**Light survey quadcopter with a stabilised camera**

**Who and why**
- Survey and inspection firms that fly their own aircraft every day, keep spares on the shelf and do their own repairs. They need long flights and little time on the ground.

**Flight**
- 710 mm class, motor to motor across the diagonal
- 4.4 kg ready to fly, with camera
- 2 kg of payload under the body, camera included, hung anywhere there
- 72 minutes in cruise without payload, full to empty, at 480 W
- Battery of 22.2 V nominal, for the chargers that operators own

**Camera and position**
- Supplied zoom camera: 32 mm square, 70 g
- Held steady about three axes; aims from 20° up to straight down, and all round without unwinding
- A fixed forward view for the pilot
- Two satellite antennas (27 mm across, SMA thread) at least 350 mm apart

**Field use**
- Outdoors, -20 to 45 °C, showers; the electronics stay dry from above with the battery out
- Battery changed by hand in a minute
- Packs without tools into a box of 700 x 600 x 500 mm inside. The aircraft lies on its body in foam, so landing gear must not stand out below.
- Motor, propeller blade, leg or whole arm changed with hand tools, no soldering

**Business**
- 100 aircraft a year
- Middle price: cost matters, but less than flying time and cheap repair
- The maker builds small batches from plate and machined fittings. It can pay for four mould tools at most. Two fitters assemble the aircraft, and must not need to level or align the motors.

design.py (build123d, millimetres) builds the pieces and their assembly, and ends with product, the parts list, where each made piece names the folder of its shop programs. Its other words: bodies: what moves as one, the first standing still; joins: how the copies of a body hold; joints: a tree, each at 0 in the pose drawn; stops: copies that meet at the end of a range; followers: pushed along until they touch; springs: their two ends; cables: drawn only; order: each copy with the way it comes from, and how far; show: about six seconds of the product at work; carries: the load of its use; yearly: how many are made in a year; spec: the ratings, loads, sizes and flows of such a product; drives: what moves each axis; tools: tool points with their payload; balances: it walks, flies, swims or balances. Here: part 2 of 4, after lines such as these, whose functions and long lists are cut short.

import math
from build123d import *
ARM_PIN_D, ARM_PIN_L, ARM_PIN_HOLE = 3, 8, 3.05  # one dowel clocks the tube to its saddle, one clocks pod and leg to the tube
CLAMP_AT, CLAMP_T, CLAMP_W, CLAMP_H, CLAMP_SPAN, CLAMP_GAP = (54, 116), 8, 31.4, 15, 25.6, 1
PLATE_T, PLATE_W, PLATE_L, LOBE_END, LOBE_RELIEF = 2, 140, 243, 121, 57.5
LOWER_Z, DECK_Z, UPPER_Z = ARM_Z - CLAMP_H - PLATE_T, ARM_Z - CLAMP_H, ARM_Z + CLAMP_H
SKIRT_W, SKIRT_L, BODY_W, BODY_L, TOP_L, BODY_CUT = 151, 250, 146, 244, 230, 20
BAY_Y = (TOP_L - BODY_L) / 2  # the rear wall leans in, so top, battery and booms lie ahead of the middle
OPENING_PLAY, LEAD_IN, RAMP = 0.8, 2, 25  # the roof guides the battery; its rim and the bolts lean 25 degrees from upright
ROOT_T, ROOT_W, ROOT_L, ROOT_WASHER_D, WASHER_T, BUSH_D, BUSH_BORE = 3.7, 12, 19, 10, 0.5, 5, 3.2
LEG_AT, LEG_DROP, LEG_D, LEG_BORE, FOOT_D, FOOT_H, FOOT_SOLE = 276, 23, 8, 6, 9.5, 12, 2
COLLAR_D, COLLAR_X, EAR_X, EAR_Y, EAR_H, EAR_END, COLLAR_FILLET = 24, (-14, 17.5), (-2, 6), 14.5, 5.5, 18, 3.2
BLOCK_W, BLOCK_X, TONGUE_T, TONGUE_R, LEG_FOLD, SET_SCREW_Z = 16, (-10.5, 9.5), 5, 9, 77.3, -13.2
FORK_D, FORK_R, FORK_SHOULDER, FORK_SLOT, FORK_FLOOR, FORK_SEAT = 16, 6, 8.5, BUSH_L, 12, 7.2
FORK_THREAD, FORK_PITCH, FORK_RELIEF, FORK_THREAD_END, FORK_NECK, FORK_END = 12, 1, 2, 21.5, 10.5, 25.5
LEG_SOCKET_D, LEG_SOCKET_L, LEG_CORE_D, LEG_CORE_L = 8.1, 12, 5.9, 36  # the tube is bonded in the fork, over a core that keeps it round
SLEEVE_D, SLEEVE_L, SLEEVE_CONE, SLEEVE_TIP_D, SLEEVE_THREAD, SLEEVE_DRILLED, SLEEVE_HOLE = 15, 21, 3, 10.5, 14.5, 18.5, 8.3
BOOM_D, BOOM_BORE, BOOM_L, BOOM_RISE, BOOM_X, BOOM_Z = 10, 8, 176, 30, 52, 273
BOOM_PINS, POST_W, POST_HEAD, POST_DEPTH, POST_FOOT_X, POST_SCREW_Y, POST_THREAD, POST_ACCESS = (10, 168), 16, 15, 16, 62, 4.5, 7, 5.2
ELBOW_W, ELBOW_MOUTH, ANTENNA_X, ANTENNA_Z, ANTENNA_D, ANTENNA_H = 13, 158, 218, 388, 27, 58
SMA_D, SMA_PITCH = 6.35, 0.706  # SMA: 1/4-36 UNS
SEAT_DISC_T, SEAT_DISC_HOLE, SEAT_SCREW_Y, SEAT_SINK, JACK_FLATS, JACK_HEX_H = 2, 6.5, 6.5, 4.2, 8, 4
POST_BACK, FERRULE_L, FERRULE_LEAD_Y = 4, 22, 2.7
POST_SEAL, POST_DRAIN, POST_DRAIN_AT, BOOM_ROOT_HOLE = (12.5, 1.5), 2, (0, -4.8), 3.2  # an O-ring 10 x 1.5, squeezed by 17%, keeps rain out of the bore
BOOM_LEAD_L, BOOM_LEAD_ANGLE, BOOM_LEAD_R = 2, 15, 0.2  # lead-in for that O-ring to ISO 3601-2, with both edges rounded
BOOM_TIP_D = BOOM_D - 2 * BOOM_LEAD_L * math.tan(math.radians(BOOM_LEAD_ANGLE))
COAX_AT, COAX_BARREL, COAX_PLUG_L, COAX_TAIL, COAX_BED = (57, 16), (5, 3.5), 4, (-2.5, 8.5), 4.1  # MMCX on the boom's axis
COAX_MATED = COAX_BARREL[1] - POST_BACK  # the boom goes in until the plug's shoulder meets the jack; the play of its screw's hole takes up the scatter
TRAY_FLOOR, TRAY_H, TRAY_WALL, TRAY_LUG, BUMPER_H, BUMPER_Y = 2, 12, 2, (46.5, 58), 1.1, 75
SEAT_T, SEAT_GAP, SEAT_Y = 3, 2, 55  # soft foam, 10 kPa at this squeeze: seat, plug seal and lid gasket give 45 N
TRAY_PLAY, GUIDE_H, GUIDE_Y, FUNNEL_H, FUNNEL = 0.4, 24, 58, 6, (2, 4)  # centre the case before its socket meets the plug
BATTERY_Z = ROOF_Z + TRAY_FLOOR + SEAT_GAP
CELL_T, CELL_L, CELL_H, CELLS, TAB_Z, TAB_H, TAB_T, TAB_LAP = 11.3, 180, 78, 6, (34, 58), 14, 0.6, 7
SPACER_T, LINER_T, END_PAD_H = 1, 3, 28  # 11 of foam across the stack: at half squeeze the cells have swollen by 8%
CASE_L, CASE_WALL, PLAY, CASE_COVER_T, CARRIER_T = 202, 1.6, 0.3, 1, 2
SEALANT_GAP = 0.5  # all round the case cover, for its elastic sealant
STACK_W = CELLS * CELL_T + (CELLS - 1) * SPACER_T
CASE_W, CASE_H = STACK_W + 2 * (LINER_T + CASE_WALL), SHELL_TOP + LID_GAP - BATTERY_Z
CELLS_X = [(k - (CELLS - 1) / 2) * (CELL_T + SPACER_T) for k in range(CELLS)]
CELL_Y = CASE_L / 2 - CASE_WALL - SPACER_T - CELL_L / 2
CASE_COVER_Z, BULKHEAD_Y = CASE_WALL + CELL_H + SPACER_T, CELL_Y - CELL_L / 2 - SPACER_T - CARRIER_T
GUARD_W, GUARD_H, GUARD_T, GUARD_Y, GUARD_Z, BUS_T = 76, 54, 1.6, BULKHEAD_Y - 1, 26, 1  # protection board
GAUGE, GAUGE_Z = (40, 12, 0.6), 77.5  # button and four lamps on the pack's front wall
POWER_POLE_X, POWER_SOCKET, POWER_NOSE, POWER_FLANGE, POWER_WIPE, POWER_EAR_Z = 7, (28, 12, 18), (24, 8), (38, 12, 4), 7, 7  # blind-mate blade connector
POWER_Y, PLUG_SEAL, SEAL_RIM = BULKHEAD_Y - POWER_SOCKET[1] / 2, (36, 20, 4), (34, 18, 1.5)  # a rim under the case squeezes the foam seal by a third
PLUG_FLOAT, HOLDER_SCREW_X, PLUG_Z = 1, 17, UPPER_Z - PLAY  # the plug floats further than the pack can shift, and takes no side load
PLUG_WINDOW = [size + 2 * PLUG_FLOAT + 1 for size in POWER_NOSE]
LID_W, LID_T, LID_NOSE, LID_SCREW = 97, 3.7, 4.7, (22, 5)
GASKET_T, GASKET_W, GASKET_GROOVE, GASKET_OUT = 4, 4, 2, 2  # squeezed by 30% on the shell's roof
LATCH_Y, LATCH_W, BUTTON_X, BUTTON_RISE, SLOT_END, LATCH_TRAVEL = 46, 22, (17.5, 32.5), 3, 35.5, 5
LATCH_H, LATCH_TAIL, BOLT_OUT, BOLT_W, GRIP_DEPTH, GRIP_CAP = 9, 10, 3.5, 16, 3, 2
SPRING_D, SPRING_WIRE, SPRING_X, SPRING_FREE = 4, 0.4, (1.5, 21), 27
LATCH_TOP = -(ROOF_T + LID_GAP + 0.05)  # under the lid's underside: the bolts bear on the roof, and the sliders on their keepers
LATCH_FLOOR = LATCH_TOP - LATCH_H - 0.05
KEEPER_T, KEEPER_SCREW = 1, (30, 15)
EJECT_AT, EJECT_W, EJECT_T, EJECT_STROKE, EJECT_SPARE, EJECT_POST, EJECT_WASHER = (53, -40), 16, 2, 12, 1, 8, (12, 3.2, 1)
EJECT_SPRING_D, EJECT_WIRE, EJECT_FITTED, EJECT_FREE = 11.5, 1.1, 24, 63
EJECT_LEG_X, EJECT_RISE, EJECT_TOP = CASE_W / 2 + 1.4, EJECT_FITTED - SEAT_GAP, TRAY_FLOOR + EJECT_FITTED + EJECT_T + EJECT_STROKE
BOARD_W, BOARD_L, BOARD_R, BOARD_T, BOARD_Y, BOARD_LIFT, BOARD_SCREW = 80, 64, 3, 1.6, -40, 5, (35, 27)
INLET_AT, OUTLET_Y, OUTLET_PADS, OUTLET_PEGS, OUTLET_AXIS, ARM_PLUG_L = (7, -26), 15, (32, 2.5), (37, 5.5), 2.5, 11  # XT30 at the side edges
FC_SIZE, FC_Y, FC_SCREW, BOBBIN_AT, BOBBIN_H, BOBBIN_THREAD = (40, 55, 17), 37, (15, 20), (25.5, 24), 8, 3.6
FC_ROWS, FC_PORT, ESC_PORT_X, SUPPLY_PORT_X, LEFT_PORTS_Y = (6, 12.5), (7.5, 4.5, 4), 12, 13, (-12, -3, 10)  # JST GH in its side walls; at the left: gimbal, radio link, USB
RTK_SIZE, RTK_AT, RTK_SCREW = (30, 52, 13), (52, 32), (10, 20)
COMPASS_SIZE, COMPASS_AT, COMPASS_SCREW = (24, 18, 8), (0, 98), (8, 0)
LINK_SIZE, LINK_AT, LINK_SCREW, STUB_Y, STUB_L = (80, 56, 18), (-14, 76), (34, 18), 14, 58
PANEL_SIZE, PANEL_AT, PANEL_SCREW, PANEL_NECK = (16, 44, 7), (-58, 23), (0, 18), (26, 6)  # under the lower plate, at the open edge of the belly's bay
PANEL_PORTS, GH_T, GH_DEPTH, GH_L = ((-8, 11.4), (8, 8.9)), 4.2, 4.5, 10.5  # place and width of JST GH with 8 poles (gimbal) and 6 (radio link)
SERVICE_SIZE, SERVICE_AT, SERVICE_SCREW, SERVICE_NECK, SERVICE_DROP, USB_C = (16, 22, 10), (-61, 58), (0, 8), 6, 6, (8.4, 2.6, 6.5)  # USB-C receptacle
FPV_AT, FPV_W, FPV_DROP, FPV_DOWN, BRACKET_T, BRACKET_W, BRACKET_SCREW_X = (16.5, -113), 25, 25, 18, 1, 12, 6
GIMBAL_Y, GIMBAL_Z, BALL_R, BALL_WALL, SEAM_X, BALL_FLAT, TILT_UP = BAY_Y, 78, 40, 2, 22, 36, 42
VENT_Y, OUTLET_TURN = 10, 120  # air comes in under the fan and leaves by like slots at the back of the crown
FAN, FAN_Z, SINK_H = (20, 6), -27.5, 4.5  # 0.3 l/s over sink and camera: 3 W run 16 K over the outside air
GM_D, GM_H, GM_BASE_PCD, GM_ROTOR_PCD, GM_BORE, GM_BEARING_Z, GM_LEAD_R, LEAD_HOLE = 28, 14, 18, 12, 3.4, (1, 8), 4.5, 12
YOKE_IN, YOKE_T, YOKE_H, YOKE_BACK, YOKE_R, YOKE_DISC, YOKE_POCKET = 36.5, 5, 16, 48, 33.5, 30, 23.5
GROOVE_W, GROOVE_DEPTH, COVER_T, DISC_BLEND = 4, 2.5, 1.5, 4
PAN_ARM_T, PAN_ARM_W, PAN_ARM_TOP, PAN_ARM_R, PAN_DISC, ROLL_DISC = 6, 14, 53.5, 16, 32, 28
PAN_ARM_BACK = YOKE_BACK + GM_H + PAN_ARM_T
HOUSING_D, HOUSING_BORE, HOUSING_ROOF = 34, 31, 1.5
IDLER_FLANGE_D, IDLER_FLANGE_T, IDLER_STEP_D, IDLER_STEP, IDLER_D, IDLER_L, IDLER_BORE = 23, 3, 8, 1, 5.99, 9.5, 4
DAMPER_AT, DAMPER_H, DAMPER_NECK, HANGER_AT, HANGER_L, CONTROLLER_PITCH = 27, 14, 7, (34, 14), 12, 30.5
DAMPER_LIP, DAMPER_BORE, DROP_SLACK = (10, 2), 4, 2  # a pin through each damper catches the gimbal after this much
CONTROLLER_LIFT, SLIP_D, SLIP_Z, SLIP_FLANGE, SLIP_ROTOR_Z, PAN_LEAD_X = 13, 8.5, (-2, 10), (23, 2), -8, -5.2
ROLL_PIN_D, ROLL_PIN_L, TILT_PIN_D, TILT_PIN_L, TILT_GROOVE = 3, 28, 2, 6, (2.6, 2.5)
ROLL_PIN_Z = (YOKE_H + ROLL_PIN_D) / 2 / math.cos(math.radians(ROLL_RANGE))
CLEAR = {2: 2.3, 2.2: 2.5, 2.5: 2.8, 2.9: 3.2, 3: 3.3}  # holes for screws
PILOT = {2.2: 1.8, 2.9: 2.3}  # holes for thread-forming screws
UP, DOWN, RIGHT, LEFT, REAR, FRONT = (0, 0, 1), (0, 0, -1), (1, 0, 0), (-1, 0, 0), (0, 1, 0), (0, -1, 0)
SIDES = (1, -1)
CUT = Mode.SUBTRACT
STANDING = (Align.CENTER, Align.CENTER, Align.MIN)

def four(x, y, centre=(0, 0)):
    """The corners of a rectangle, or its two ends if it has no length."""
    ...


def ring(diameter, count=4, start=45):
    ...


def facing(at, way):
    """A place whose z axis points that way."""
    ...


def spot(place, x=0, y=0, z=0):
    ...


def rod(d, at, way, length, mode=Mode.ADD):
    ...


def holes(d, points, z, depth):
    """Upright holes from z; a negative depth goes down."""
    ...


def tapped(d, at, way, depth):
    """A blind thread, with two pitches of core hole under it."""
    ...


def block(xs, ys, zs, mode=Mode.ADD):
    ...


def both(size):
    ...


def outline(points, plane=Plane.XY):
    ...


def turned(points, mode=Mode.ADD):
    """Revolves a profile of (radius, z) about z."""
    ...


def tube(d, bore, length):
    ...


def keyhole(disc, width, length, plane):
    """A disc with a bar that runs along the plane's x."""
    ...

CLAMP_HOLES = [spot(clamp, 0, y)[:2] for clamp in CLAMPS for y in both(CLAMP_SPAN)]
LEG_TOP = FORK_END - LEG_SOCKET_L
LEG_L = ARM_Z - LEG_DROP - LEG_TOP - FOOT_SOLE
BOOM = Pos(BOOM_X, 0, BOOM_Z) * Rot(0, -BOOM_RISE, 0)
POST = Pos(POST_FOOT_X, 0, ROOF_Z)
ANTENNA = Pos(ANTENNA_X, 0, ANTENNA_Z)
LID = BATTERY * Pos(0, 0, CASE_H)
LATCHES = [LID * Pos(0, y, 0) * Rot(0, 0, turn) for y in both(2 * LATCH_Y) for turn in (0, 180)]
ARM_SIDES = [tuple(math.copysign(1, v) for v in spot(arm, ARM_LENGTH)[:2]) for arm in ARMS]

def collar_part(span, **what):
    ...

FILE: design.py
def make_leg_bracket():
    with BuildPart() as part:
        collar_part(COLLAR_X)
        collar_part(EAR_X, ears=True)
        collar_part(BLOCK_X, post=True)
        # room for the fork's cheeks; the wall that is left stops the leg upright
        for side in SIDES:
            with BuildSketch(Plane.XZ.offset(side * TONGUE_T / 2)):
                with Locations((FORK_R, FORK_R + 0.3 - LEG_DROP)):
                    RectangleRounded(30, 30, 4, align=(Align.MAX, Align.MAX))
            extrude(amount=side * BLOCK_W / 2, mode=CUT)
        with Locations(Pos(0, 0, -LEG_DROP) * Rot(0, LEG_FOLD, 0)):
            block((-TONGUE_R - 1, TONGUE_R), both(BLOCK_W), (-TONGUE_R - 4, -TONGUE_R), CUT)  # the face that locks the folded leg
        turned([(0, 0), (ARM_PIN_D / 2, 0), (ARM_PIN_D / 2, -CLAMP_H), (0, -CLAMP_H - 0.3 * ARM_PIN_D)], CUT)
        rod(3, (0, -BLOCK_W / 2, SET_SCREW_Z), REAR, BLOCK_W, CUT)  # two set screws hold the dowel
        rod(BUSH_D, (0, -TONGUE_T / 2, -LEG_DROP), REAR, TONGUE_T, CUT)
        holes(3, four(0, EAR_Y, (sum(EAR_X) / 2, 0)), 0, -10)
    return part.part


def make_leg_collar_cap():
    with BuildPart() as part:
        collar_part(COLLAR_X)
        collar_part(EAR_X, ears=True)
        holes(CLEAR[3], four(0, EAR_Y, (sum(EAR_X) / 2, 0)), 0, -10)
        holes(6, four(0, EAR_Y, (sum(EAR_X) / 2, 0)), 0.5 - EAR_H, -6)
    return part.part


def make_leg_fork():
    with BuildPart() as part:
        r, neck, socket = FORK_THREAD / 2, FORK_NECK / 2, LEG_SOCKET_D / 2
        turned([(0, FORK_R), (FORK_D / 2, FORK_R), (FORK_D / 2, -FORK_SHOULDER), (neck, -FORK_SHOULDER), (neck, -FORK_SHOULDER - FORK_RELIEF), (r, -FORK_SHOULDER - FORK_RELIEF),
                (r, r - neck - FORK_THREAD_END), (neck, -FORK_THREAD_END), (neck, -FORK_END), (socket, -FORK_END), (socket, -LEG_TOP), (0, -LEG_TOP)])
        with BuildSketch(Plane.XZ):
            with Locations((0, -FORK_SHOULDER)):
                Rectangle(2 * FORK_D, 2 * FORK_D, align=(Align.CENTER, Align.MIN))
            Circle(FORK_R, mode=CUT)
            Rectangle(2 * FORK_R, FORK_D, align=(Align.CENTER, Align.MAX), mode=CUT)
        extrude(amount=FORK_D, both=True, mode=CUT)
        block(both(FORK_D), both(FORK_SLOT), (-FORK_FLOOR, FORK_R), CUT)
        rod(3, (0, 0, 0), FRONT, FORK_D / 2, CUT)
        rod(CLEAR[3], (0, 0, 0), REAR, FORK_D / 2, CUT)
        rod(6, (0, FORK_SEAT, 0), REAR, 2, CUT)
    return part.part


def make_lock_sleeve():
    """Run up against one of the tongue's two faces, it locks the leg open or folded."""
    with BuildPart() as part:
        r, thread, core, hole = SLEEVE_D / 2, FORK_THREAD / 2, (FORK_THREAD - FORK_PITCH) / 2, SLEEVE_HOLE / 2
        turned([(thread, 0), (r - 0.2, 0), (r, -0.2), (r, SLEEVE_CONE - SLEEVE_L), (SLEEVE_TIP_D / 2, -SLEEVE_L), (hole, -SLEEVE_L),
                (hole, -SLEEVE_DRILLED - (core - hole) * 0.6), (core, -SLEEVE_DRILLED), (core, -SLEEVE_THREAD), (thread, -SLEEVE_THREAD)])
    return part.part


def o_ring(bore, cord):
    with BuildPart() as part:
        Torus((bore + cord) / 2, cord / 2)
    return part.part


def make_leg_tube():
    return tube(LEG_D, LEG_BORE, LEG_L)


def make_leg_core():
    with BuildPart() as part:
        Cylinder(LEG_CORE_D / 2, LEG_CORE_L, align=STANDING)
    return part.part


def make_foot():
    with BuildPart() as part:
        Cylinder(FOOT_D / 2, FOOT_H, align=STANDING)
        fillet(part.edges().sort_by(Axis.Z)[0], 1)
        holes(LEG_D - 0.3, [(0, 0)], FOOT_SOLE, FOOT_H)  # stretched over the tube
    return part.part


# ---------------------------------------------------------------- Antenna booms
def make_boom_post():
    boom = POST.inverse() * BOOM
    head = [spot(boom, x, 0, z)[::2] for x, z in ((POST_DEPTH, -POST_HEAD / 2), (POST_DEPTH, POST_HEAD / 2), (-POST_BACK, POST_HEAD / 2), (-POST_BACK, -POST_HEAD / 2))]
    with BuildPart() as part:
        extrude(outline([(head[0][0], 0), *head, (head[3][0], 0)], Plane.XZ), POST_W / 2, both=True)
        fillet(part.edges().filter_by(Axis.Y).sort_by_distance((head[3][0], 0, head[3][1]))[0], 5)
        with Locations(boom):
            rod(BOOM_D + 0.1, (-0.5, 0, 0), RIGHT, POST_DEPTH + 0.5, CUT)
            rod(COAX_BARREL[0] + 0.05, (-POST_BACK, 0, 0), RIGHT, POST_BACK, CUT)
            with Locations(facing((-0.5, 0, 0), LEFT)):
                Cone(BOOM_D / 2 + 0.05, BOOM_D / 2 - 2.95, 1.8, align=STANDING, mode=CUT)  # the drill's point
            rod(POST_SEAL[0], (POST_DEPTH, 0, 0), LEFT, POST_SEAL[1], CUT)
            with Locations(facing((POST_DEPTH - POST_SEAL[1], 0, 0), LEFT)):
                Cone(POST_SEAL[0] / 2, POST_SEAL[0] / 2 - 2, 1.2, align=STANDING, mode=CUT)
            rod(POST_DRAIN, (POST_DRAIN_AT[0], -POST_W / 2, POST_DRAIN_AT[1]), REAR, POST_W, CUT)  # drains the bore's lowest point, under the contacts
            rod(POST_ACCESS, (BOOM_PINS[0], 0, 0), UP, POST_HEAD / 2, CUT)  # the screw's head clamps the tube on its ferrule
            tapped(2.5, (BOOM_PINS[0], 0, 0), DOWN, 10)
        for y in both(2 * POST_SCREW_Y):
            tapped(3, (0, y, 0), UP, POST_THREAD)
    return part.part


def boom_wall():
    """The tube's wall along x, with the lead-in at its inner end."""
    with BuildSketch() as sketch:
        add(outline([(0, BOOM_BORE / 2), (BOOM_L, BOOM_BORE / 2), (BOOM_L, BOOM_D / 2), (BOOM_LEAD_L, BOOM_D / 2), (0, BOOM_TIP_D / 2)]))
        fillet([v for v in sketch.vertices() if v.X < BOOM_L / 2 and v.Y > BOOM_BORE / 2 + 0.01], BOOM_LEAD_R)
    return sketch.sketch


def make_boom_tube():
    """Its inner end goes through the post's O-ring with silicone grease; the edges of the cross hole are stoned, since they pass the ring too."""
    with BuildPart() as part:
        revolve(boom_wall(), Axis.X)
        rod(BOOM_ROOT_HOLE, (BOOM_PINS[0], 0, -BOOM_D / 2), UP, BOOM_D, CUT)
        rod(CLEAR[2.5], (BOOM_PINS[1], -BOOM_D / 2, 0), REAR, BOOM_D, CUT)
    return part.part


def make_boom_ferrule():
    """Keeps the screw from crushing the tube, and leads the cable past it. The coaxial plug is bedded in soft silicone, against a shoulder: it gives 0.2 sideways to find the jack."""
    with BuildPart() as part:
        r, lane, shoulder = BOOM_BORE / 2 - 0.1, FERRULE_LEAD_Y - 0.9, COAX_MATED + COAX_PLUG_L
        rod(2 * r, (0, 0, 0), RIGHT, FERRULE_L)
        chamfer(part.faces().sort_by(Axis.X)[-1].edges(), 0.5)
        rod(COAX_BED, (0, 0, 0), RIGHT, shoulder, CUT)
        extrude(outline([(0, -0.9), (shoulder + 1.5, -0.9), (BOOM_PINS[0] - 1, lane), (FERRULE_L, lane), (FERRULE_L, r + 1), (0, r + 1)]), 0.9, both=True, mode=CUT)
        with BuildSketch():
            with Locations((BOOM_PINS[0], 0)):
                SlotOverall(BOOM_ROOT_HOLE + 0.4, CLEAR[2.5])
        extrude(amount=r, both=True, mode=CUT)
    return part.part


def make_antenna_elbow():
    boom = ANTENNA.inverse() * BOOM
    with BuildPart() as part:
        with BuildSketch(Plane(boom * Pos(ELBOW_MOUTH, 0, 0) * Rot(0, 90, 0))):
            RectangleRounded(ELBOW_W, ELBOW_W, 1.5)
        extrude(amount=BOOM_L + 9 - ELBOW_MOUTH)
        # the neck flares into the antenna's seat: height, middle, length, width, corner
        for z, x, length, width, corner in ((-27, -8, 10, 11, 2), (-19, -5.5, 10.5, 12, 2), (-11, -3, 12.5, 13.5, 3.5), (-6, -1, 18, 18.5, 7), (-SEAT_DISC_T, 0, 25, 25, 12)):
            with BuildSketch(Plane.XY.offset(z)):
                with Locations((x, 0)):
                    RectangleRounded(length, width, corner)
        loft()
        with Locations(boom):
            rod(BOOM_D + PLAY, (ELBOW_MOUTH, 0, 0), RIGHT, BOOM_L - ELBOW_MOUTH, CUT)
            rod(BOOM_BORE, (BOOM_L, 0, 0), RIGHT, 6, CUT)
            rod(CLEAR[2.5], (BOOM_PINS[1], -ELBOW_W / 2, 0), REAR, ELBOW_W, CUT)
        with BuildSketch(Plane.XZ) as knee:
            add(outline([spot(boom, BOOM_L - 4, 0, -ELBOW_W / 2 - 0.1)[::2], spot(boom, BOOM_L + 9.1, 0, -ELBOW_W / 2 - 0.1)[::2], (0.3, -19), (8, -19), (8, -40)]))
            fillet(knee.vertices().sort_by_distance((-2.5, -28, 0))[0], 14)
        extrude(amount=ELBOW_W, both=True, mode=CUT)
        rod(5.5, (0, 0, -3), (-0.36, 0, -1), 25, CUT)  # way for the coaxial lead
        with BuildSketch(Plane.XY.offset(-SEAT_DISC_T)):
            RegularPolygon((JACK_FLATS + PLAY) / 2, 6, major_radius=False)
        extrude(amount=-JACK_HEX_H - 0.1, mode=CUT)
        holes(PILOT[2.2], four(0, SEAT_SCREW_Y), -SEAT_DISC_T, -5.2)
    return part.part


def make_antenna_seat():
    """The antenna draws the jack's hexagon up against this disc, so that its pull stays in metal; the elbow only keeps the jack from turning."""
    with BuildPart() as part:
        Cylinder((ANTENNA_D - 1) / 2, SEAT_DISC_T, align=STANDING)
        holes(SEAT_DISC_HOLE, [(0, 0)], 0, SEAT_DISC_T)
        with Locations(*[(x, y, SEAT_DISC_T) for x, y in four(0, SEAT_SCREW_Y)]):
            CounterSinkHole(CLEAR[2.2] / 2, SEAT_SINK / 2, SEAT_DISC_T, 90)
    return part.part


def make_antenna_jack():
    with BuildPart() as part:
        with BuildSketch(Plane.XY.offset(-SEAT_DISC_T)):
            RegularPolygon(JACK_FLATS / 2, 6, major_radius=False)
        extrude(amount=-JACK_HEX_H)
        rod(SMA_D, (0, 0, -SEAT_DISC_T), UP, SEAT_DISC_T + 7)
    return part.part


def make_coax_jack():
    with BuildPart() as part:
        block((-5, 0), both(6), both(6))
        rod(COAX_BARREL[0], (0, 0, 0), RIGHT, COAX_BARREL[1])
        rod(2.6, (COAX_TAIL[0], 0, 0), REAR, COAX_TAIL[1])
        rod(2.4, (0, 0, 0), RIGHT, COAX_BARREL[1], CUT)
    return part.part


def make_coax_plug():
    with BuildPart() as part:
        turned([(0, -3.5), (0.9, -3.5), (1.2, -3.1), (1.2, 0), (1.8, 0), (1.8, COAX_PLUG_L), (0, COAX_PLUG_L)])
    return part.part


def make_rtk_antenna():
    with BuildPart() as part:
        r = ANTENNA_D / 2
        turned([(0, 0), (r - 0.8, 0), (r, 0.8), (r, 18), (r - 1, 19), (r - 1.2, ANTENNA_H - 1), (r - 2.2, ANTENNA_H), (0, ANTENNA_H)])
        with PolarLocations(r, 6, 30):
            block((-1, 1), both(7), (6, 19), CUT)  # finger flats
        holes(SMA_D, [(0, 0)], 0, 8)
    return part.part


# ---------------------------------------------------------------- Battery
def make_battery_tray():
    """Open at its corners and sides, so that no water stands in it at any lean."""
    with BuildPart() as part:
        width, length, (post_x, post_y) = CASE_W + 2 * TRAY_PLAY, CASE_L + 2 * TRAY_PLAY, EJECT_AT
        with BuildSketch():
            RectangleRounded(width + 2 * TRAY_WALL, length + 2 * TRAY_WALL, 4)
            with Locations(*four(*TRAY_LUG)):
                Circle(4)
        extrude(amount=TRAY_H)
        with BuildSketch():
            Rectangle(24, length + 2 * FUNNEL[1] + 2)
            with Locations(*four(0, GUIDE_Y)):
                Rectangle(width + 2 * FUNNEL[0] + 2, 16)
        extrude(amount=GUIDE_H)
        for z, flare in ((TRAY_FLOOR, 0), (GUIDE_H - FUNNEL_H, 0), (GUIDE_H, 2)):
            with BuildSketch(Plane.XY.offset(z)):
                RectangleRounded(width + flare * FUNNEL[0], length + flare * FUNNEL[1], 2)
        loft(ruled=True, mode=CUT)
        # the ejector's lugs and posts, and its way under the pack
        with BuildSketch():
            with Locations((0, post_y)):
                RectangleRounded(2 * post_x + EJECT_W, 2 * EJECT_W, 6)
        extrude(amount=TRAY_FLOOR)
        block(both(2 * EJECT_LEG_X + 2 * EJECT_T + 1), [post_y + v for v in both(EJECT_W + 1)], (TRAY_FLOOR + SEAT_GAP - EJECT_T - EJECT_SPARE, TRAY_H), CUT)
        for x in both(2 * post_x):
            rod(EJECT_POST, (x, post_y, 0), UP, EJECT_TOP)
        chamfer([face.edges()[0] for face in part.faces().group_by(Axis.Z)[-1]], 0.4)
        holes(PILOT[2.9], four(post_x, 0, (0, post_y)), EJECT_TOP, -10)
        with Locations(*four(0, BUMPER_Y)):
            block(both(40), both(2), (TRAY_FLOOR, TRAY_FLOOR + BUMPER_H))  # stop the pack in a hard landing
        with BuildSketch():
            RectangleRounded(66, 80, 6)
            with Locations((0, 11 - length / 2)):
                RectangleRounded(width - 4, 22, 2)
        extrude(amount=TRAY_FLOOR, mode=CUT)
        for y in (8 - length / 2, -12, 28, length / 2 - 14):
            block(both(width + 2 * TRAY_WALL), [y + v for v in both(10)], (0, TRAY_FLOOR + 3), CUT)  # drains
        for x in both(56):
            block([x + v for v in both(14)], (-length / 2, -length / 2 - TRAY_WALL), (0, TRAY_FLOOR + 3), CUT)
        holes(8, [(x, y - BAY_Y) for x, y in CLAMP_HOLES if abs(x) < width / 2], 0, TRAY_H)  # ways for the clamp screws; the rear ones drain too
        holes(PILOT[2.9], four(*TRAY_LUG), 0, TRAY_H)
    return part.part


def make_ejector():
    """A stirrup under the pack. Once the latches are pinched it pushes the pack off its plug, and the bolts come to lie over the roof: both hands are free to lift it by the lid's rim."""
    with BuildPart() as part:
        inner, outer, tip, top = EJECT_LEG_X, EJECT_LEG_X + EJECT_T, EJECT_AT[0] + EJECT_W / 2, EJECT_RISE + EJECT_T
        half = [(outer, -EJECT_T), (outer, EJECT_RISE), (tip, EJECT_RISE), (tip, top), (inner, top), (inner, 0)]
        with BuildSketch(Plane.XZ) as sketch:
            with BuildLine():
                Polyline(*half, *[(-x, z) for x, z in reversed(half)], close=True)
            make_face()
            for radius, corners in ((EJECT_T, (half[1], half[5])), (2 * EJECT_T, (half[0], half[4]))):
                fillet([v for v in sketch.vertices() if any(math.dist((abs(v.X), v.Y), corner) < 0.01 for corner in corners)], radius)
        extrude(amount=EJECT_W / 2, both=True)
        with BuildSketch():
            SlotOverall(2 * tip, EJECT_W)
        extrude(amount=top, both=True, mode=Mode.INTERSECT)
        holes(EJECT_POST + 2 * PLAY, four(EJECT_AT[0], 0), EJECT_RISE, EJECT_T)
    return part.part


def make_ejector_spring():
    return tube(EJECT_SPRING_D, EJECT_SPRING_D - 2 * EJECT_WIRE, EJECT_FITTED)


def pad(width, length, thickness):
    with BuildPart() as part:
        with BuildSketch():
            RectangleRounded(width, length, 2)
        extrude(amount=thickness)
    return part.part


def make_battery_seat():
    return pad(66, 24, SEAT_T)


def make_plug_seal():
    """Stuck on the upper plate over its window, it hugs the plug and shuts on the pack's underside."""
    with BuildPart() as part:
        add(pad(*PLUG_SEAL))
        extrude(power_nose(0), PLUG_SEAL[2], dir=UP, mode=CUT)
    return part.part


def make_plug_holder():
    """The plug's flange floats in its pocket, under the upper plate."""
    with BuildPart() as part:
        width, length, top = POWER_FLANGE[0] + 2 * PLUG_FLOAT, POWER_FLANGE[1] + 2 * PLUG_FLOAT, UPPER_Z - DECK_Z - 0.1
        add(pad(width + 4, length + 4, top))
        block(both(width), both(length), (PLUG_Z - POWER_FLANGE[2] - DECK_Z, top), CUT)
        block(both(PLUG_WINDOW[0]), (-length / 2, length), (0, top), CUT)
        holes(PILOT[2.9], four(HOLDER_SCREW_X, 0), 0, 10)
    return part.part


def make_battery_case():
    with BuildPart() as part:
        with BuildSketch():
            RectangleRounded(CASE_W, CASE_L, 2.5)
        extrude(amount=CASE_H)
        chamfer(part.faces().sort_by(Axis.Z)[0].edges(), 0.8)
        with BuildSketch(Plane.XY.offset(CASE_WALL)):
            RectangleRounded(CASE_W - 2 * CASE_WALL, CASE_L - 2 * CASE_WALL, 1)
        extrude(amount=CASE_H, mode=CUT)
        chamfer(part.faces().sort_by(Axis.Z)[-1].inner_wires()[0].edges(), 0.5)
        block(both(SEAL_RIM[0]), [POWER_Y + y for y in both(SEAL_RIM[1])], (-SEAL_RIM[2], 0))
        block(both(POWER_SOCKET[0] - 1.4), [POWER_Y + y for y in both(POWER_SOCKET[1] - 1.4)], (-SEAL_RIM[2], CASE_WALL), CUT)
        wall, socket = CASE_WALL - CASE_L / 2, POWER_Y - POWER_SOCKET[1] / 2 - 0.2
        extrude(outline([(wall, CASE_WALL), (socket, CASE_WALL), (socket, 6), (wall, 10)], Plane.YZ), POWER_NOSE[0] / 2, both=True)  # shuts the socket in its carrier
        holes(2, [(27, POWER_Y)], 0, CASE_WALL)  # breather
        with Locations((0, -CASE_L / 2, GAUGE_Z)):
            block(both(GAUGE[0] + 0.4), (0, GAUGE[2]), both(GAUGE[1] + 0.4), CUT)
            block(both(8), (0, CASE_WALL), both(2), CUT)
        for y in both(2 * LATCH_Y):
            block(both(CASE_W), [y + v for v in both(BOLT_W + 2 * PLAY)], (CASE_COVER_Z + CASE_COVER_T, CASE_H), CUT)  # the bolts' windows drain the top of the cover
        for x, j in four(LID_SCREW[0], 1):
            with Locations(facing((x, j * CASE_L / 2, CASE_H - LID_SCREW[1]), (0, j, 0))):
                CounterSinkHole(CLEAR[2.9] / 2, 2.95, CASE_WALL, 90)
    return part.part


def make_case_cover():
    """Bonded in all round with elastic sealant: rain that comes through the buttons' slots stays above it. Its ABS grows with heat nearly as the nylon case does."""
    with BuildPart() as part:
        with BuildSketch():
            RectangleRounded(CASE_W - 2 * (CASE_WALL + SEALANT_GAP), CASE_L - 2 * (CASE_WALL + SEALANT_GAP), 1)
        extrude(amount=CASE_COVER_T)
    return part.part


def make_cell_carrier():
    """A bulkhead in front of the cells, open to the front, so that the iron reaches every tab. The socket's ears lie in its slots; the cover holds it down."""
    with BuildPart() as part:
        front, socket_x, ear = CASE_WALL + 0.2 - CASE_L / 2, POWER_SOCKET[0] / 2 + 0.15, CASE_WALL + POWER_EAR_Z
        block(both(CASE_W - 2 * CASE_WALL - 0.4), (BULKHEAD_Y, BULKHEAD_Y + CARRIER_T), (CASE_WALL, CASE_COVER_Z))
        for side in SIDES:
            block((side * (GUARD_W / 2 - 5), side * (GUARD_W / 2 - 2)), (front, BULKHEAD_Y), (CASE_WALL, GUARD_Z))  # the board stands on these ribs
            block((side * socket_x, side * (POWER_FLANGE[0] / 2 + 3)), (front, BULKHEAD_Y), (CASE_WALL, ear + POWER_FLANGE[2] + 5))
        block(both(POWER_FLANGE[0] + 0.6), (front, BULKHEAD_Y), (ear - 0.1, ear + POWER_FLANGE[2] + 0.15), CUT)
        for z in (GUARD_Z, GUARD_Z + GUARD_H - 4):
            block(both(GUARD_W), (GUARD_Y, BULKHEAD_Y), (z, z + 4))  # keep the nylon from the heat of the joints
        for x in CELLS_X:
            for z in TAB_Z:
                block([x + v for v in both(2.5)], (BULKHEAD_Y, BULKHEAD_Y + CARRIER_T), (CASE_WALL + z - 1, CASE_WALL + z + TAB_H + 1), CUT)
    return part.part


def gasket_ring(spare=0):
    with BuildSketch() as sketch:
        for out, mode in ((GASKET_OUT + GASKET_W + spare, Mode.ADD), (GASKET_OUT - spare, CUT)):
            RectangleRounded(CASE_W + 2 * out, CASE_L + 2 * out, 2.5 + out, mode=mode)
    return sketch.sketch


def make_lid_gasket():
    with BuildPart() as part:
        extrude(gasket_ring(), GASKET_T)
    return part.part


def make_battery_lid():
    with BuildPart() as part:
        end, inner_w, inner_l = TOP_L / 2, CASE_W - 2 * CASE_WALL - PLAY, CASE_L - 2 * CASE_WALL - PLAY
        half = [(end - 2.5, LID_T), (end + 1, -LID_NOSE), (end - 6.8 + LID_NOSE, -LID_NOSE), (end - 6.8, 0)]  # the noses follow the shell's bevel
        extrude(outline(half + [(-y, z) for y, z in reversed(half)], Plane.YZ), LID_W / 2, both=True)
        chamfer(part.edges().filter_by(Axis.Y).group_by(Axis.Z)[-1], 1)
        extrude(gasket_ring(PLAY), GASKET_GROOVE, mode=CUT)
        for y, length in ((0, 50), (-79, 22), (79, 22)):
            block(both(inner_w - 6), [y + v for v in both(length)], (0, LID_T - 1.8), CUT)
        for y in both(2 * LATCH_Y):
            block(both(inner_w), [y + v for v in both(2 * KEEPER_SCREW[1] + 7)], (LATCH_FLOOR, 0))
            holes(PILOT[2.2], four(*KEEPER_SCREW, (0, y)), LATCH_FLOOR, 7)
        with Locations(*[LID.inverse() * latch for latch in LATCHES]):
            block((LATCH_TAIL - LATCH_TRAVEL - 0.5, CASE_W / 2), both(LATCH_W + 2 * PLAY), (LATCH_FLOOR, LATCH_TOP + PLAY), CUT)
            block((SPRING_X[0], LATCH_TAIL), both(SPRING_D + 0.6), (LATCH_FLOOR, LATCH_TOP - 1), CUT)
            block((BUTTON_X[0] - LATCH_TRAVEL, SLOT_END), both(LATCH_W + 2 * PLAY), (LATCH_TOP, LID_T), CUT)
        for x, j in four(LID_SCREW[0], 1):
            block([x + v for v in both(9)], (j * inner_l / 2, j * (inner_l / 2 - 9)), (-LID_SCREW[1] - 4, 0))
            rod(PILOT[2.9], (x, j * inner_l / 2, -LID_SCREW[1]), (0, -j, 0), 9, CUT)
        extrude(outline([(-8, end - 4), (0, end - 30), (8, end - 4)], Plane.XY.offset(LID_T)), 0.4, dir=DOWN, mode=CUT)  # sunk arrow: this way forward
    return part.part

def make_latch():
    with BuildPart() as part:
        bottom, shoulder, tip = LATCH_TOP - LATCH_H, CASE_W / 2 - CASE_WALL, CASE_W / 2 + BOLT_OUT
        ramp = BOLT_OUT / math.tan(math.radians(RAMP))
        block((LATCH_TAIL, shoulder), both(LATCH_W), (bottom, LATCH_TOP))
        extrude(outline([(shoulder, bottom), (CASE_W / 2, bottom), (tip, bottom + ramp), (tip, LATCH_TOP), (shoulder, LATCH_TOP)], Plane.XZ), BOLT_W / 2, both=True)
        block(BUTTON_X, both(LATCH_W), (LATCH_TOP, LID_T + BUTTON_RISE))
        chamfer(part.faces().sort_by(Axis.Z)[-1].edges(), 0.8)
        block((BUTTON_X[1] - GRIP_DEPTH, BUTTON_X[1]), both(LATCH_W), (LATCH_TOP, LID_T + BUTTON_RISE - GRIP_CAP), CUT)  # a lip, so that the fingertip stays on while the pack rises
        rod(SPRING_D + 0.5, (SPRING_X[1], 0, LATCH_TOP - LATCH_H / 2), LEFT, SPRING_X[1], CUT)
    return part.part


def make_latch_spring():
    return tube(SPRING_D, SPRING_D - 2 * SPRING_WIRE, SPRING_X[1] - SPRING_X[0])


def make_latch_keeper():
    with BuildPart() as part:
        with BuildSketch():
            RectangleRounded(CASE_W - 2 * CASE_WALL - 1, 2 * KEEPER_SCREW[1] + 7, 2)
        extrude(amount=KEEPER_T)
        holes(CLEAR[2.2], four(*KEEPER_SCREW), 0, KEEPER_T)
    return part.part


def make_cell():
    """Its tabs pass through the protection board, and are soldered flat against the bus bars on the board's open face."""
    with BuildPart() as part:
        Box(CELL_T, CELL_L, CELL_H, align=STANDING)
        fillet(part.edges().filter_by(Axis.Y), 1.5)
        for z in TAB_Z:
            block(both(TAB_T), (GUARD_Y - GUARD_T - TAB_LAP - CELL_Y, -CELL_L / 2), (z, z + TAB_H))
    return part.part


def make_cell_liner():
    return pad(CELL_H - 8, CELL_L - 10, LINER_T)


def make_cell_spacer():
    return pad(CELL_H - 8, CELL_L - 10, SPACER_T)


def make_end_pad():
    return pad(STACK_W, END_PAD_H, SPACER_T)


def bus_bar(left, right, z):
    """A copper channel between two tabs; its bends lead them in."""
    with BuildPart() as part:
        block((left + TAB_T / 2, right - TAB_T / 2), (-GUARD_T - TAB_LAP, -GUARD_T), (z, z + TAB_H))
        fillet(part.faces().sort_by(Axis.Y)[-1].edges().filter_by(Axis.Z), BUS_T)
        block((left + TAB_T / 2 + BUS_T, right - TAB_T / 2 - BUS_T), (-GUARD_T - TAB_LAP, -GUARD_T - BUS_T), (z, z + TAB_H), CUT)
    return part.part


def make_battery_board():
    """Five bus bars put the cells in series, every other one with its poles swapped; half bars take plus and minus to the fuse and the switches."""
    with BuildPart() as part:
        low, high = (CASE_WALL + z - GUARD_Z for z in TAB_Z)
        block(both(GUARD_W), (-GUARD_T, 0), (0, GUARD_H))
        for x in CELLS_X:
            for z in (low, high):
                block([x + v for v in both(TAB_T + 1)], (-GUARD_T, 0), (z - 0.75, z + TAB_H + 0.75), CUT)
        for k, (left, right) in enumerate(zip(CELLS_X, CELLS_X[1:])):
            add(bus_bar(left, right, low if k % 2 else high))
        for side in SIDES:
            add(bus_bar(*sorted((side * CELLS_X[-2], side * CELLS_X[-1])), low))
            block((side * CELLS_X[-2], side * (CELLS_X[-2] + 4)), (-GUARD_T - TAB_LAP, -GUARD_T), (low, low + TAB_H), CUT)
        block(both(62), (-4, -GUARD_T), (1, 7))  # fuse and switches
        block(both(22), (-9, -GUARD_T), (0, 7))  # terminals
        block(both(50), (-3, -GUARD_T), (low + TAB_H + 2.5, high - 2.5))  # gauge and balancer
        block(both(8), (-5, -GUARD_T), [GAUGE_Z - GUARD_Z + v for v in both(3)])  # socket of the charge display
    return part.part


def make_charge_display():
    with BuildPart() as part:
        block(both(GAUGE[0]), (0, GAUGE[2]), both(GAUGE[1]))
        rod(8, (-13, 0, 0), REAR, 0.2, CUT)
        for k in range(4):
            rod(2.5, (6 * k - 3, 0, 0), REAR, 0.2, CUT)
    return part.part


def power_nose(grow):
    """The keyed outline of the battery plug."""
    x, y = (size / 2 + grow for size in POWER_NOSE)
    return outline([(-x, -y), (x - 2, -y), (x, 2 - y), (x, y - 2), (x - 2, y), (-x, y)])


def make_battery_socket():
    with BuildPart() as part:
        Box(*POWER_SOCKET, align=STANDING)
        block(both(POWER_FLANGE[0]), both(POWER_FLANGE[1]), (POWER_EAR_Z, POWER_EAR_Z + POWER_FLANGE[2]))
        extrude(power_nose(0.1), POWER_WIPE + 1, dir=UP, mode=CUT)
        chamfer(part.faces().sort_by(Axis.Z)[0].inner_wires()[0].edges(), 1)
    return part.part


def make_battery_plug():
    with BuildPart() as part:
        width, length, flange = POWER_FLANGE
        extrude(power_nose(0), BATTERY_Z + CASE_WALL + POWER_WIPE - PLUG_Z, dir=UP)
        chamfer(part.faces().sort_by(Axis.Z)[-1].edges(), 0.8)
        block(both(width), both(length), (-flange, 0))
        block(both(POWER_NOSE[0]), both(length), (-12, -flange))
    return part.part


# ---------------------------------------------------------------- Avionics
def make_distribution_board():
    with BuildPart() as part:
        with BuildSketch():
            RectangleRounded(BOARD_W, BOARD_L, BOARD_R)
        extrude(amount=BOARD_T)
        holes(3.2, four(*BOARD_SCREW), 0, BOARD_T)
        holes(4.4, four(INLET_AT[0], 0, (0, INLET_AT[1])), 0, BOARD_T)
        for d, (x, y) in ((1.9, OUTLET_PADS), (1, OUTLET_PEGS)):
            holes(d, [point for row in both(2 * OUTLET_Y) for point in four(x, y, (0, row))], 0, BOARD_T)
    return part.part


def xt30(grow):
    """The keyed nose of the XT30 arm connector."""
    y, z = 4.4 + grow, 2 + grow
    return outline([(u, OUTLET_AXIS + v) for u, v in ((-y, -z), (y - 1.2, -z), (y, 1.2 - z), (y, z - 1.2), (y - 1.2, z), (-y, z))], Plane.YZ)


def make_arm_socket():
    with BuildPart() as part:
        block((OUTLET_PADS[0] - BOARD_W / 2 - 2, 0), both(10), (0, 2 * OUTLET_AXIS))
        extrude(xt30(0.02), 6, dir=RIGHT)
    return part.part


def make_arm_plug():
    with BuildPart() as part:
        block((0.2, ARM_PLUG_L), both(10.2), [OUTLET_AXIS + z for z in both(5.2)])
        extrude(xt30(0), 6.2, dir=RIGHT, mode=CUT)
    return part.part


def make_controller_tray():
    with BuildPart() as part:
        with BuildSketch():
            RectangleRounded(2 * BOBBIN_AT[0] + 9, 2 * BOBBIN_AT[1] + 9, 4.5)
            RectangleRounded(20, 28, 5, mode=CUT)
        extrude(amount=PLATE_T)
        holes(CLEAR[3], four(*BOBBIN_AT), 0, PLATE_T)
        holes(CLEAR[2.5], four(*FC_SCREW), 0, PLATE_T)
    return part.part


def grommet(hole, bore):
    with BuildPart() as part:
        r, lip, top = hole / 2, hole / 2 + 2, PLATE_T + 1.5
        turned([(bore / 2, -1.5), (lip - 1, -1.5), (lip, 0), (r, 0), (r, PLATE_T), (lip, PLATE_T), (lip - 1, top), (bore / 2, top)])
    return part.part


def make_controller_mount():
    with BuildPart() as part:
        Cylinder(4, BOBBIN_H, align=STANDING)
        holes(3, [(0, 0)], 0, BOBBIN_THREAD)
        holes(3, [(0, 0)], BOBBIN_H, -BOBBIN_THREAD)
    return part.part


def module(size, screws):
    """A cased unit with threads in its underside."""
    with BuildPart() as part:
        with BuildSketch():
            RectangleRounded(size[0], size[1], 2.5)
        extrude(amount=size[2])
        chamfer(part.faces().sort_by(Axis.Z)[-1].edges(), 1)
        holes(2.5, four(*screws), 0, 5)
    return part.part


def fc_port(x, end, row):
    """The floor of a socket in the flight controller's front (-1) or rear (1) wall."""
    return (x, end * (FC_SIZE[1] / 2 - FC_PORT[2]), FC_ROWS[row])


RTK_PORT = (FC_SIZE[0] / 2 - FC_PORT[2], 0, FC_ROWS[1])
LEFT_PORTS = [(-RTK_PORT[0], y, FC_ROWS[0]) for y in LEFT_PORTS_Y]


def make_flight_controller():
    with BuildPart() as part:
        width, height, depth = FC_PORT
        add(module(FC_SIZE, FC_SCREW))
        for x, y, z in (*[fc_port(i * ESC_PORT_X, j, 1) for i, j in ARM_SIDES], fc_port(SUPPLY_PORT_X, -1, 0), fc_port(0, -1, 1), fc_port(0, 1, 0)):
            block([x + v for v in both(width)], (y, y + math.copysign(depth, y)), [z + v for v in both(height)], CUT)
        for x, y, z in (RTK_PORT, *LEFT_PORTS):
            block((x, x + math.copysign(depth, x)), [y + v for v in both(width)], [z + v for v in both(height)], CUT)
    return part.part


def make_payload_panel():
    """All leads of the belly end here: it is screwed on first, and plugged in afterwards from the side."""
    with BuildPart() as part:
        add(module(PANEL_SIZE, PANEL_SCREW))
        with BuildSketch():
            SlotOverall(*PANEL_NECK, rotation=90)
        extrude(amount=-PLATE_T - 1)
        for y, width in PANEL_PORTS:
            block(both(GH_T), [v - y for v in both(width)], (PANEL_SIZE[2] - GH_DEPTH, PANEL_SIZE[2]), CUT)
    return part.part


def panel_plug(width):
    with BuildPart() as part:
        block(both(GH_T + 0.02), both(width + 0.02), (0, GH_L))
        chamfer(part.faces().sort_by(Axis.Z)[0].edges(), 0.4)
        block((GH_T / 2, GH_T / 2 + 1.2), both(4), (GH_DEPTH + 0.5, GH_DEPTH + 3))  # latch
    return part.part


def usb_c(plane, grow=0):
    with BuildSketch(plane) as sketch:
        SlotOverall(USB_C[0] + grow, USB_C[1] + grow)
    return sketch.sketch


SERVICE_MOUTH = Plane(origin=(-SERVICE_SIZE[0] / 2, 0, SERVICE_DROP), x_dir=REAR, z_dir=LEFT)


def make_service_port():
    """For logs and firmware of the flight controller, and through it of every other unit."""
    with BuildPart() as part:
        add(module(SERVICE_SIZE, SERVICE_SCREW))
        rod(SERVICE_NECK, (0, 0, 0), DOWN, PLATE_T + 1)
        extrude(usb_c(SERVICE_MOUTH), -USB_C[2], mode=CUT)
    return part.part


def make_service_cap():
    with BuildPart() as part:
        extrude(usb_c(Plane.XY, 3), 1.5)
        extrude(usb_c(Plane.XY, 0.1), -4)
    return part.part


def make_rtk_receiver():
    with BuildPart() as part:
        add(module(RTK_SIZE, RTK_SCREW))
        for x in both(16):
            rod(SMA_D, (x, -RTK_SIZE[1] / 2, 7), FRONT, 5)
    return part.part


def make_compass():
    return module(COMPASS_SIZE, COMPASS_SCREW)


def make_radio_link():
    with BuildPart() as part:
        add(module(LINK_SIZE, LINK_SCREW))
        with GridLocations(5, 0, 12, 1):
            block(both(2.5), both(LINK_SIZE[1]), (LINK_SIZE[2] - 3, LINK_SIZE[2]), CUT)  # cooling fins
        rod(SMA_D, (-LINK_SIZE[0] / 2, STUB_Y, LINK_SIZE[2] / 2), LEFT, 7)
    return part.part


def make_stub_antenna():
    with BuildPart() as part:
        turned([(SMA_D / 2, 0), (4.5, 0), (4.5, 9), (3.3, 10), (3.3, STUB_L - 22), (4.5, STUB_L - 17), (4.8, STUB_L - 1), (3.8, STUB_L), (0, STUB_L), (0, 8), (SMA_D / 2, 8)])
    return part.part


def make_camera_bracket():
    with BuildPart() as part:
        with BuildSketch(Plane.XZ) as sketch:
            Rectangle(FPV_W + 2 * BRACKET_T, FPV_DROP + BRACKET_W, align=(Align.CENTER, Align.MAX))
            with Locations((0, -BRACKET_T)):
                Rectangle(FPV_W, 2 * FPV_DROP, align=(Align.CENTER, Align.MAX), mode=CUT)
            fillet(sketch.vertices().group_by(Axis.Y)[-2], BRACKET_T)
            fillet(sketch.vertices().group_by(Axis.Y)[-1], 2 * BRACKET_T)
        extrude(amount=BRACKET_W / 2, both=True)
        with BuildSketch(Plane.YZ):
            SlotOverall(2 * FPV_DROP + BRACKET_W, BRACKET_W, rotation=90)
            with Locations((0, -FPV_DROP)):
                Circle(CLEAR[2] / 2, mode=CUT)
        extrude(amount=FPV_W, both=True, mode=Mode.INTERSECT)
        holes(CLEAR[2.5], four(BRACKET_SCREW_X, 0), 0, -BRACKET_T)
    return part.part


def make_pilot_camera():
    with BuildPart() as part:
        with BuildSketch(Plane.XY.offset(-12)) as plan:
            with BuildLine():
                Polyline((-FPV_W / 2, -3), (-FPV_W / 2, 17), (FPV_W / 2, 17), (FPV_W / 2, -3))
                ThreePointArc((FPV_W / 2, -3), (0, -7), (-FPV_W / 2, -3))
            make_face()
        extrude(amount=27)
        fillet(part.faces().sort_by(Axis.Z)[0].edges().filter_by(Axis.Y), 6)
        rod(15, (0, -5, -1), FRONT, 5)
        with Locations(facing((0, -10, -1), REAR)), PolarLocations(7.5, 24):
            block(both(1), both(0.8), (0, 2.5), CUT)  # grip of the lens's lock ring
        rod(13, (0, -10, -1), FRONT, 7)
        rod(9, (0, -17, -1), REAR, 1, CUT)
        rod(2, (7.5, -8, 8), REAR, 3.5, CUT)  # microphone
        for side in SIDES:
            rod(2, (side * FPV_W / 2, 0, 0), (-side, 0, 0), 5, CUT)
    return part.part


# ---------------------------------------------------------------- Gimbal
def isolator_outline(width, length):
    with BuildSketch() as sketch:
        Rectangle(width, length)
        with Locations(*four(DAMPER_AT, DAMPER_AT)):
            Circle(7)
        fillet([v for v in sketch.vertices() if abs(abs(v.X) - width / 2) < 0.01 or abs(abs(v.Y) - length / 2) < 0.01], 2)
        with Locations(*four(DAMPER_AT, DAMPER_AT)):
            Circle(DAMPER_NECK / 2, mode=CUT)
    return sketch.sketch


def make_isolator_upper_plate():
    with BuildPart() as part:
        with BuildSketch():
            add(isolator_outline(2 * HANGER_AT[0] + 9, 2 * DAMPER_AT - 4))
            RectangleRounded(41, 41, 5.5, mode=CUT)  # clears the controller
        extrude(amount=PLATE_T)
        holes(CLEAR[3], four(*HANGER_AT), 0, PLATE_T)
    return part.part


def make_isolator_lower_plate():
    with BuildPart() as part:
        extrude(isolator_outline(2 * DAMPER_AT - 2, 2 * DAMPER_AT - 2), PLATE_T)
        holes(LEAD_HOLE, [(0, 0)], 0, PLATE_T)
        holes(CLEAR[2], ring(GM_BASE_PCD) + four(CONTROLLER_PITCH / 2, CONTROLLER_PITCH / 2), 0, PLATE_T)
    return part.part


def make_damper():
    with BuildPart() as part:
        with BuildSketch(Plane.XZ):
            with BuildLine():
                neck, top, bore, lip, cone = DAMPER_NECK / 2, DAMPER_H + PLATE_T, DAMPER_BORE / 2, DAMPER_LIP[0] / 2, DAMPER_LIP[1]
                ThreePointArc((4.5, 0), (7, DAMPER_H / 2), (4.5, DAMPER_H))
                Polyline((4.5, DAMPER_H), (neck, DAMPER_H), (neck, top), (lip, top), (neck, top + cone), (bore, top + cone), (bore, DAMPER_H - 1.5))
                ThreePointArc((bore, DAMPER_H - 1.5), (5, DAMPER_H / 2), (bore, 1.5))
                Polyline((bore, 1.5), (bore, -PLATE_T - cone), (neck, -PLATE_T - cone), (lip, -PLATE_T), (neck, -PLATE_T), (neck, 0), (4.5, 0))
            make_face()
        revolve(axis=Axis.Z)
    return part.part


DROP_NUT_Z, DROP_NUT_H = -PLATE_T - DAMPER_LIP[1] - DROP_SLACK, 3


def make_drop_pin():
    """Tight in the damper's upper neck and free in the lower; head and nut are wider than the plates' holes."""
    with BuildPart() as part:
        top, head, grip = DAMPER_H + PLATE_T + DAMPER_LIP[1], DAMPER_LIP[0] / 2, DAMPER_BORE / 2 + 0.05
        turned([(0, top + 1.5), (head, top + 1.5), (head, top), (grip, top), (grip, DAMPER_H), (1.25, DAMPER_H - 1), (1.25, DROP_NUT_Z), (1, DROP_NUT_Z),
                (1, DROP_NUT_Z - DROP_NUT_H), (0, DROP_NUT_Z - DROP_NUT_H)])
    return part.part


def make_slip_ring_stator():
    with BuildPart() as part:
        rod(SLIP_D, (0, 0, SLIP_Z[0]), UP, SLIP_Z[1] - SLIP_Z[0])
        rod(SLIP_FLANGE[0], (0, 0, 0), UP, SLIP_FLANGE[1])
        holes(GM_BORE, [(0, 0)], SLIP_Z[0], SLIP_Z[1] - SLIP_Z[0] - 1)
        holes(CLEAR[2], ring(GM_BASE_PCD), 0, SLIP_FLANGE[1])
        block((-SLIP_FLANGE[0], -SLIP_D / 2 - 0.1), both(3), (0, SLIP_FLANGE[1]), CUT)  # passes the pan motor's lead
    return part.part


def make_slip_ring_rotor():
    with BuildPart() as part:
        rod(GM_BORE - 0.1, (0, 0, SLIP_ROTOR_Z), UP, SLIP_Z[1] - 1.5 - SLIP_ROTOR_Z)
    return part.part


def make_gimbal_controller():
    with BuildPart() as part:
        top = CONTROLLER_LIFT + 1.2
        with BuildSketch(Plane.XY.offset(CONTROLLER_LIFT)):
            RectangleRounded(36, 36, 3)
        extrude(amount=1.2)
        for x, y in four(CONTROLLER_PITCH / 2, CONTROLLER_PITCH / 2):
            rod(4, (x, y, 0), UP, CONTROLLER_LIFT)
        holes(2, four(CONTROLLER_PITCH / 2, CONTROLLER_PITCH / 2), 0, top)
        block(both(10), both(10), (top, top + 1.4))  # processor
        block(both(18), (-14, -8), (top, top + 3))  # 12 V converter
        block(both(22), (6, 12), (top, top + 4.4))  # sockets
    return part.part


def make_pan_housing():
    with BuildPart() as part:
        r, skirt = HOUSING_D / 2, 0.5 - GM_H
        turned([(LEAD_HOLE / 2, 0), (LEAD_HOLE / 2, HOUSING_ROOF), (r, HOUSING_ROOF), (r, skirt + 0.5), (r - 0.5, skirt), (HOUSING_BORE / 2, skirt), (HOUSING_BORE / 2, 0)])
        holes(CLEAR[2], ring(GM_BASE_PCD), 0, HOUSING_ROOF)
    return part.part


def pan_arm_side(outer, inner, start=-PAN_DISC / 2):
    """A band of the arm's side view, between two depths under its outer face."""
    with BuildSketch(Plane.YZ) as sketch:
        for depth, mode in ((outer, Mode.ADD), (inner, CUT)):
            with Locations((PAN_ARM_BACK - depth, PAN_ARM_TOP - depth)):
                RectangleRounded(200, 200, PAN_ARM_R - depth, align=(Align.MAX, Align.MAX), mode=mode)
        with Locations((start, start)):
            Rectangle(200, 200, align=(Align.MIN, Align.MIN), mode=Mode.INTERSECT)
    return sketch.sketch


PAN_FACE = Plane(origin=(0, 0, PAN_ARM_TOP), x_dir=REAR, z_dir=UP)
ROLL_FACE = Plane(origin=(0, PAN_ARM_BACK, 0), x_dir=UP, z_dir=REAR)


def make_pan_arm():
    with BuildPart() as part:
        extrude(pan_arm_side(0, PAN_ARM_T, 0), PAN_ARM_W / 2, both=True)
        extrude(keyhole(PAN_DISC, PAN_ARM_W, 36, PAN_FACE), PAN_ARM_T, dir=DOWN)
        extrude(keyhole(ROLL_DISC, PAN_ARM_W, 36, ROLL_FACE), PAN_ARM_T, dir=FRONT)
        extrude(pan_arm_side(0, GROOVE_DEPTH, 0), GROOVE_W / 2, both=True, mode=CUT)
        rod(6, (0, 0, PAN_ARM_TOP), DOWN, PAN_ARM_T - 1.5, CUT)
        holes(CLEAR[2], ring(GM_ROTOR_PCD), PAN_ARM_TOP, -PAN_ARM_T)
        rod(YOKE_POCKET, (0, PAN_ARM_BACK, 0), FRONT, GROOVE_DEPTH, CUT)
        rod(LEAD_HOLE, (0, PAN_ARM_BACK, 0), FRONT, PAN_ARM_T, CUT)
        rod(ROLL_PIN_D, (0, PAN_ARM_BACK, ROLL_PIN_Z), FRONT, PAN_ARM_T, CUT)
        for x, z in ring(GM_BASE_PCD):
            rod(CLEAR[2], (x, PAN_ARM_BACK, z), FRONT, PAN_ARM_T, CUT)
    return part.part


def make_pan_arm_cover():
    with BuildPart() as part:
        extrude(pan_arm_side(-COVER_T, 0, 0), PAN_ARM_W / 2, both=True)
        extrude(keyhole(ROLL_DISC, PAN_ARM_W, 36, ROLL_FACE), COVER_T, dir=REAR)
        holes(HOUSING_D + 2, [(0, 0)], PAN_ARM_TOP, COVER_T)
    return part.part


def yoke_plan(outer, inner, start=0):
    """A band of the yoke's plan, between two depths under its outer face."""
    with BuildSketch() as sketch:
        for depth, mode in ((outer, Mode.ADD), (inner, CUT)):
            with Locations((0, YOKE_BACK - depth)):
                RectangleRounded(2 * (YOKE_IN + YOKE_T - depth), 200, YOKE_R - depth, align=(Align.CENTER, Align.MAX), mode=mode)
        with Locations((0, start)):
            Rectangle(200, 200, align=(Align.CENTER, Align.MIN), mode=Mode.INTERSECT)
    return sketch.sketch


def make_yoke():
    with BuildPart() as part:
        outside = YOKE_IN + YOKE_T
        extrude(yoke_plan(0, YOKE_T, -YOKE_DISC), YOKE_DISC, both=True)
        extrude(keyhole(YOKE_DISC, YOKE_H, 2 * YOKE_BACK, Plane.YZ), 2 * outside, both=True, mode=Mode.INTERSECT)
        extrude(yoke_plan(0, GROOVE_DEPTH), GROOVE_W / 2, both=True, mode=CUT)
        for side in SIDES:
            rod(YOKE_POCKET, (side * outside, 0, 0), (-side, 0, 0), GROOVE_DEPTH, CUT)
            rod(LEAD_HOLE, (side * outside, 0, 0), (-side, 0, 0), YOKE_T, CUT)
            for y, z in ring(GM_BASE_PCD):
                rod(CLEAR[2], (side * outside, y, z), (-side, 0, 0), YOKE_T, CUT)
        rod(6, (0, YOKE_BACK, 0), FRONT, YOKE_T, CUT)
        for x, z in ring(GM_ROTOR_PCD):
            rod(CLEAR[2], (x, YOKE_BACK, z), FRONT, YOKE_T, CUT)
    return part.part


def make_yoke_cover():
    with BuildPart() as part:
        extrude(yoke_plan(-COVER_T, 0), YOKE_H / 2 - 2, both=True)
        block((-100, GM_D / 2 + 2), (0, 100), both(YOKE_H), CUT)
        rod(YOKE_DISC, (YOKE_IN + YOKE_T, 0, 0), RIGHT, COVER_T)
    return part.part


def make_idler_hub():
    with BuildPart() as part:
        step, r = IDLER_FLANGE_T + IDLER_STEP, IDLER_D / 2
        turned([(IDLER_BORE / 2, 0), (IDLER_FLANGE_D / 2, 0), (IDLER_FLANGE_D / 2, IDLER_FLANGE_T), (IDLER_STEP_D / 2, IDLER_FLANGE_T), (IDLER_STEP_D / 2, step - 0.3),
                (r, step - 0.3), (r, IDLER_L - 0.4), (r - 0.4, IDLER_L), (IDLER_BORE / 2, IDLER_L)])
        holes(2, ring(GM_BASE_PCD), 0, IDLER_FLANGE_T)
        holes(TILT_PIN_D, [(0, GM_BASE_PCD / 2)], 0, IDLER_FLANGE_T)
    return part.part


def ball_slice(radius, x0, x1, mode=Mode.ADD):
    with BuildSketch() as sketch:
        Circle(radius)
        with Locations((x0, 0)):
            Rectangle(x1 - x0, radius, align=(Align.MIN, Align.MIN), mode=Mode.INTERSECT)
    revolve(sketch.sketch, Axis.X, mode=mode)


def fan_duct():
    """Joins the inlet slots to the fan, which drops into its top."""
    with BuildPart() as part:
        with Locations((0, VENT_Y)):
            block(both(FAN[0] + 3.4), both(FAN[0] + 3.4), (-BALL_R, FAN_Z + 3.5))
            block(both(FAN[0] + 0.4), both(FAN[0] + 0.4), (FAN_Z, 0), CUT)
            block(both(FAN[0] - 2), both(FAN[0] - 2), (-BALL_R, 0), CUT)
    return part.part
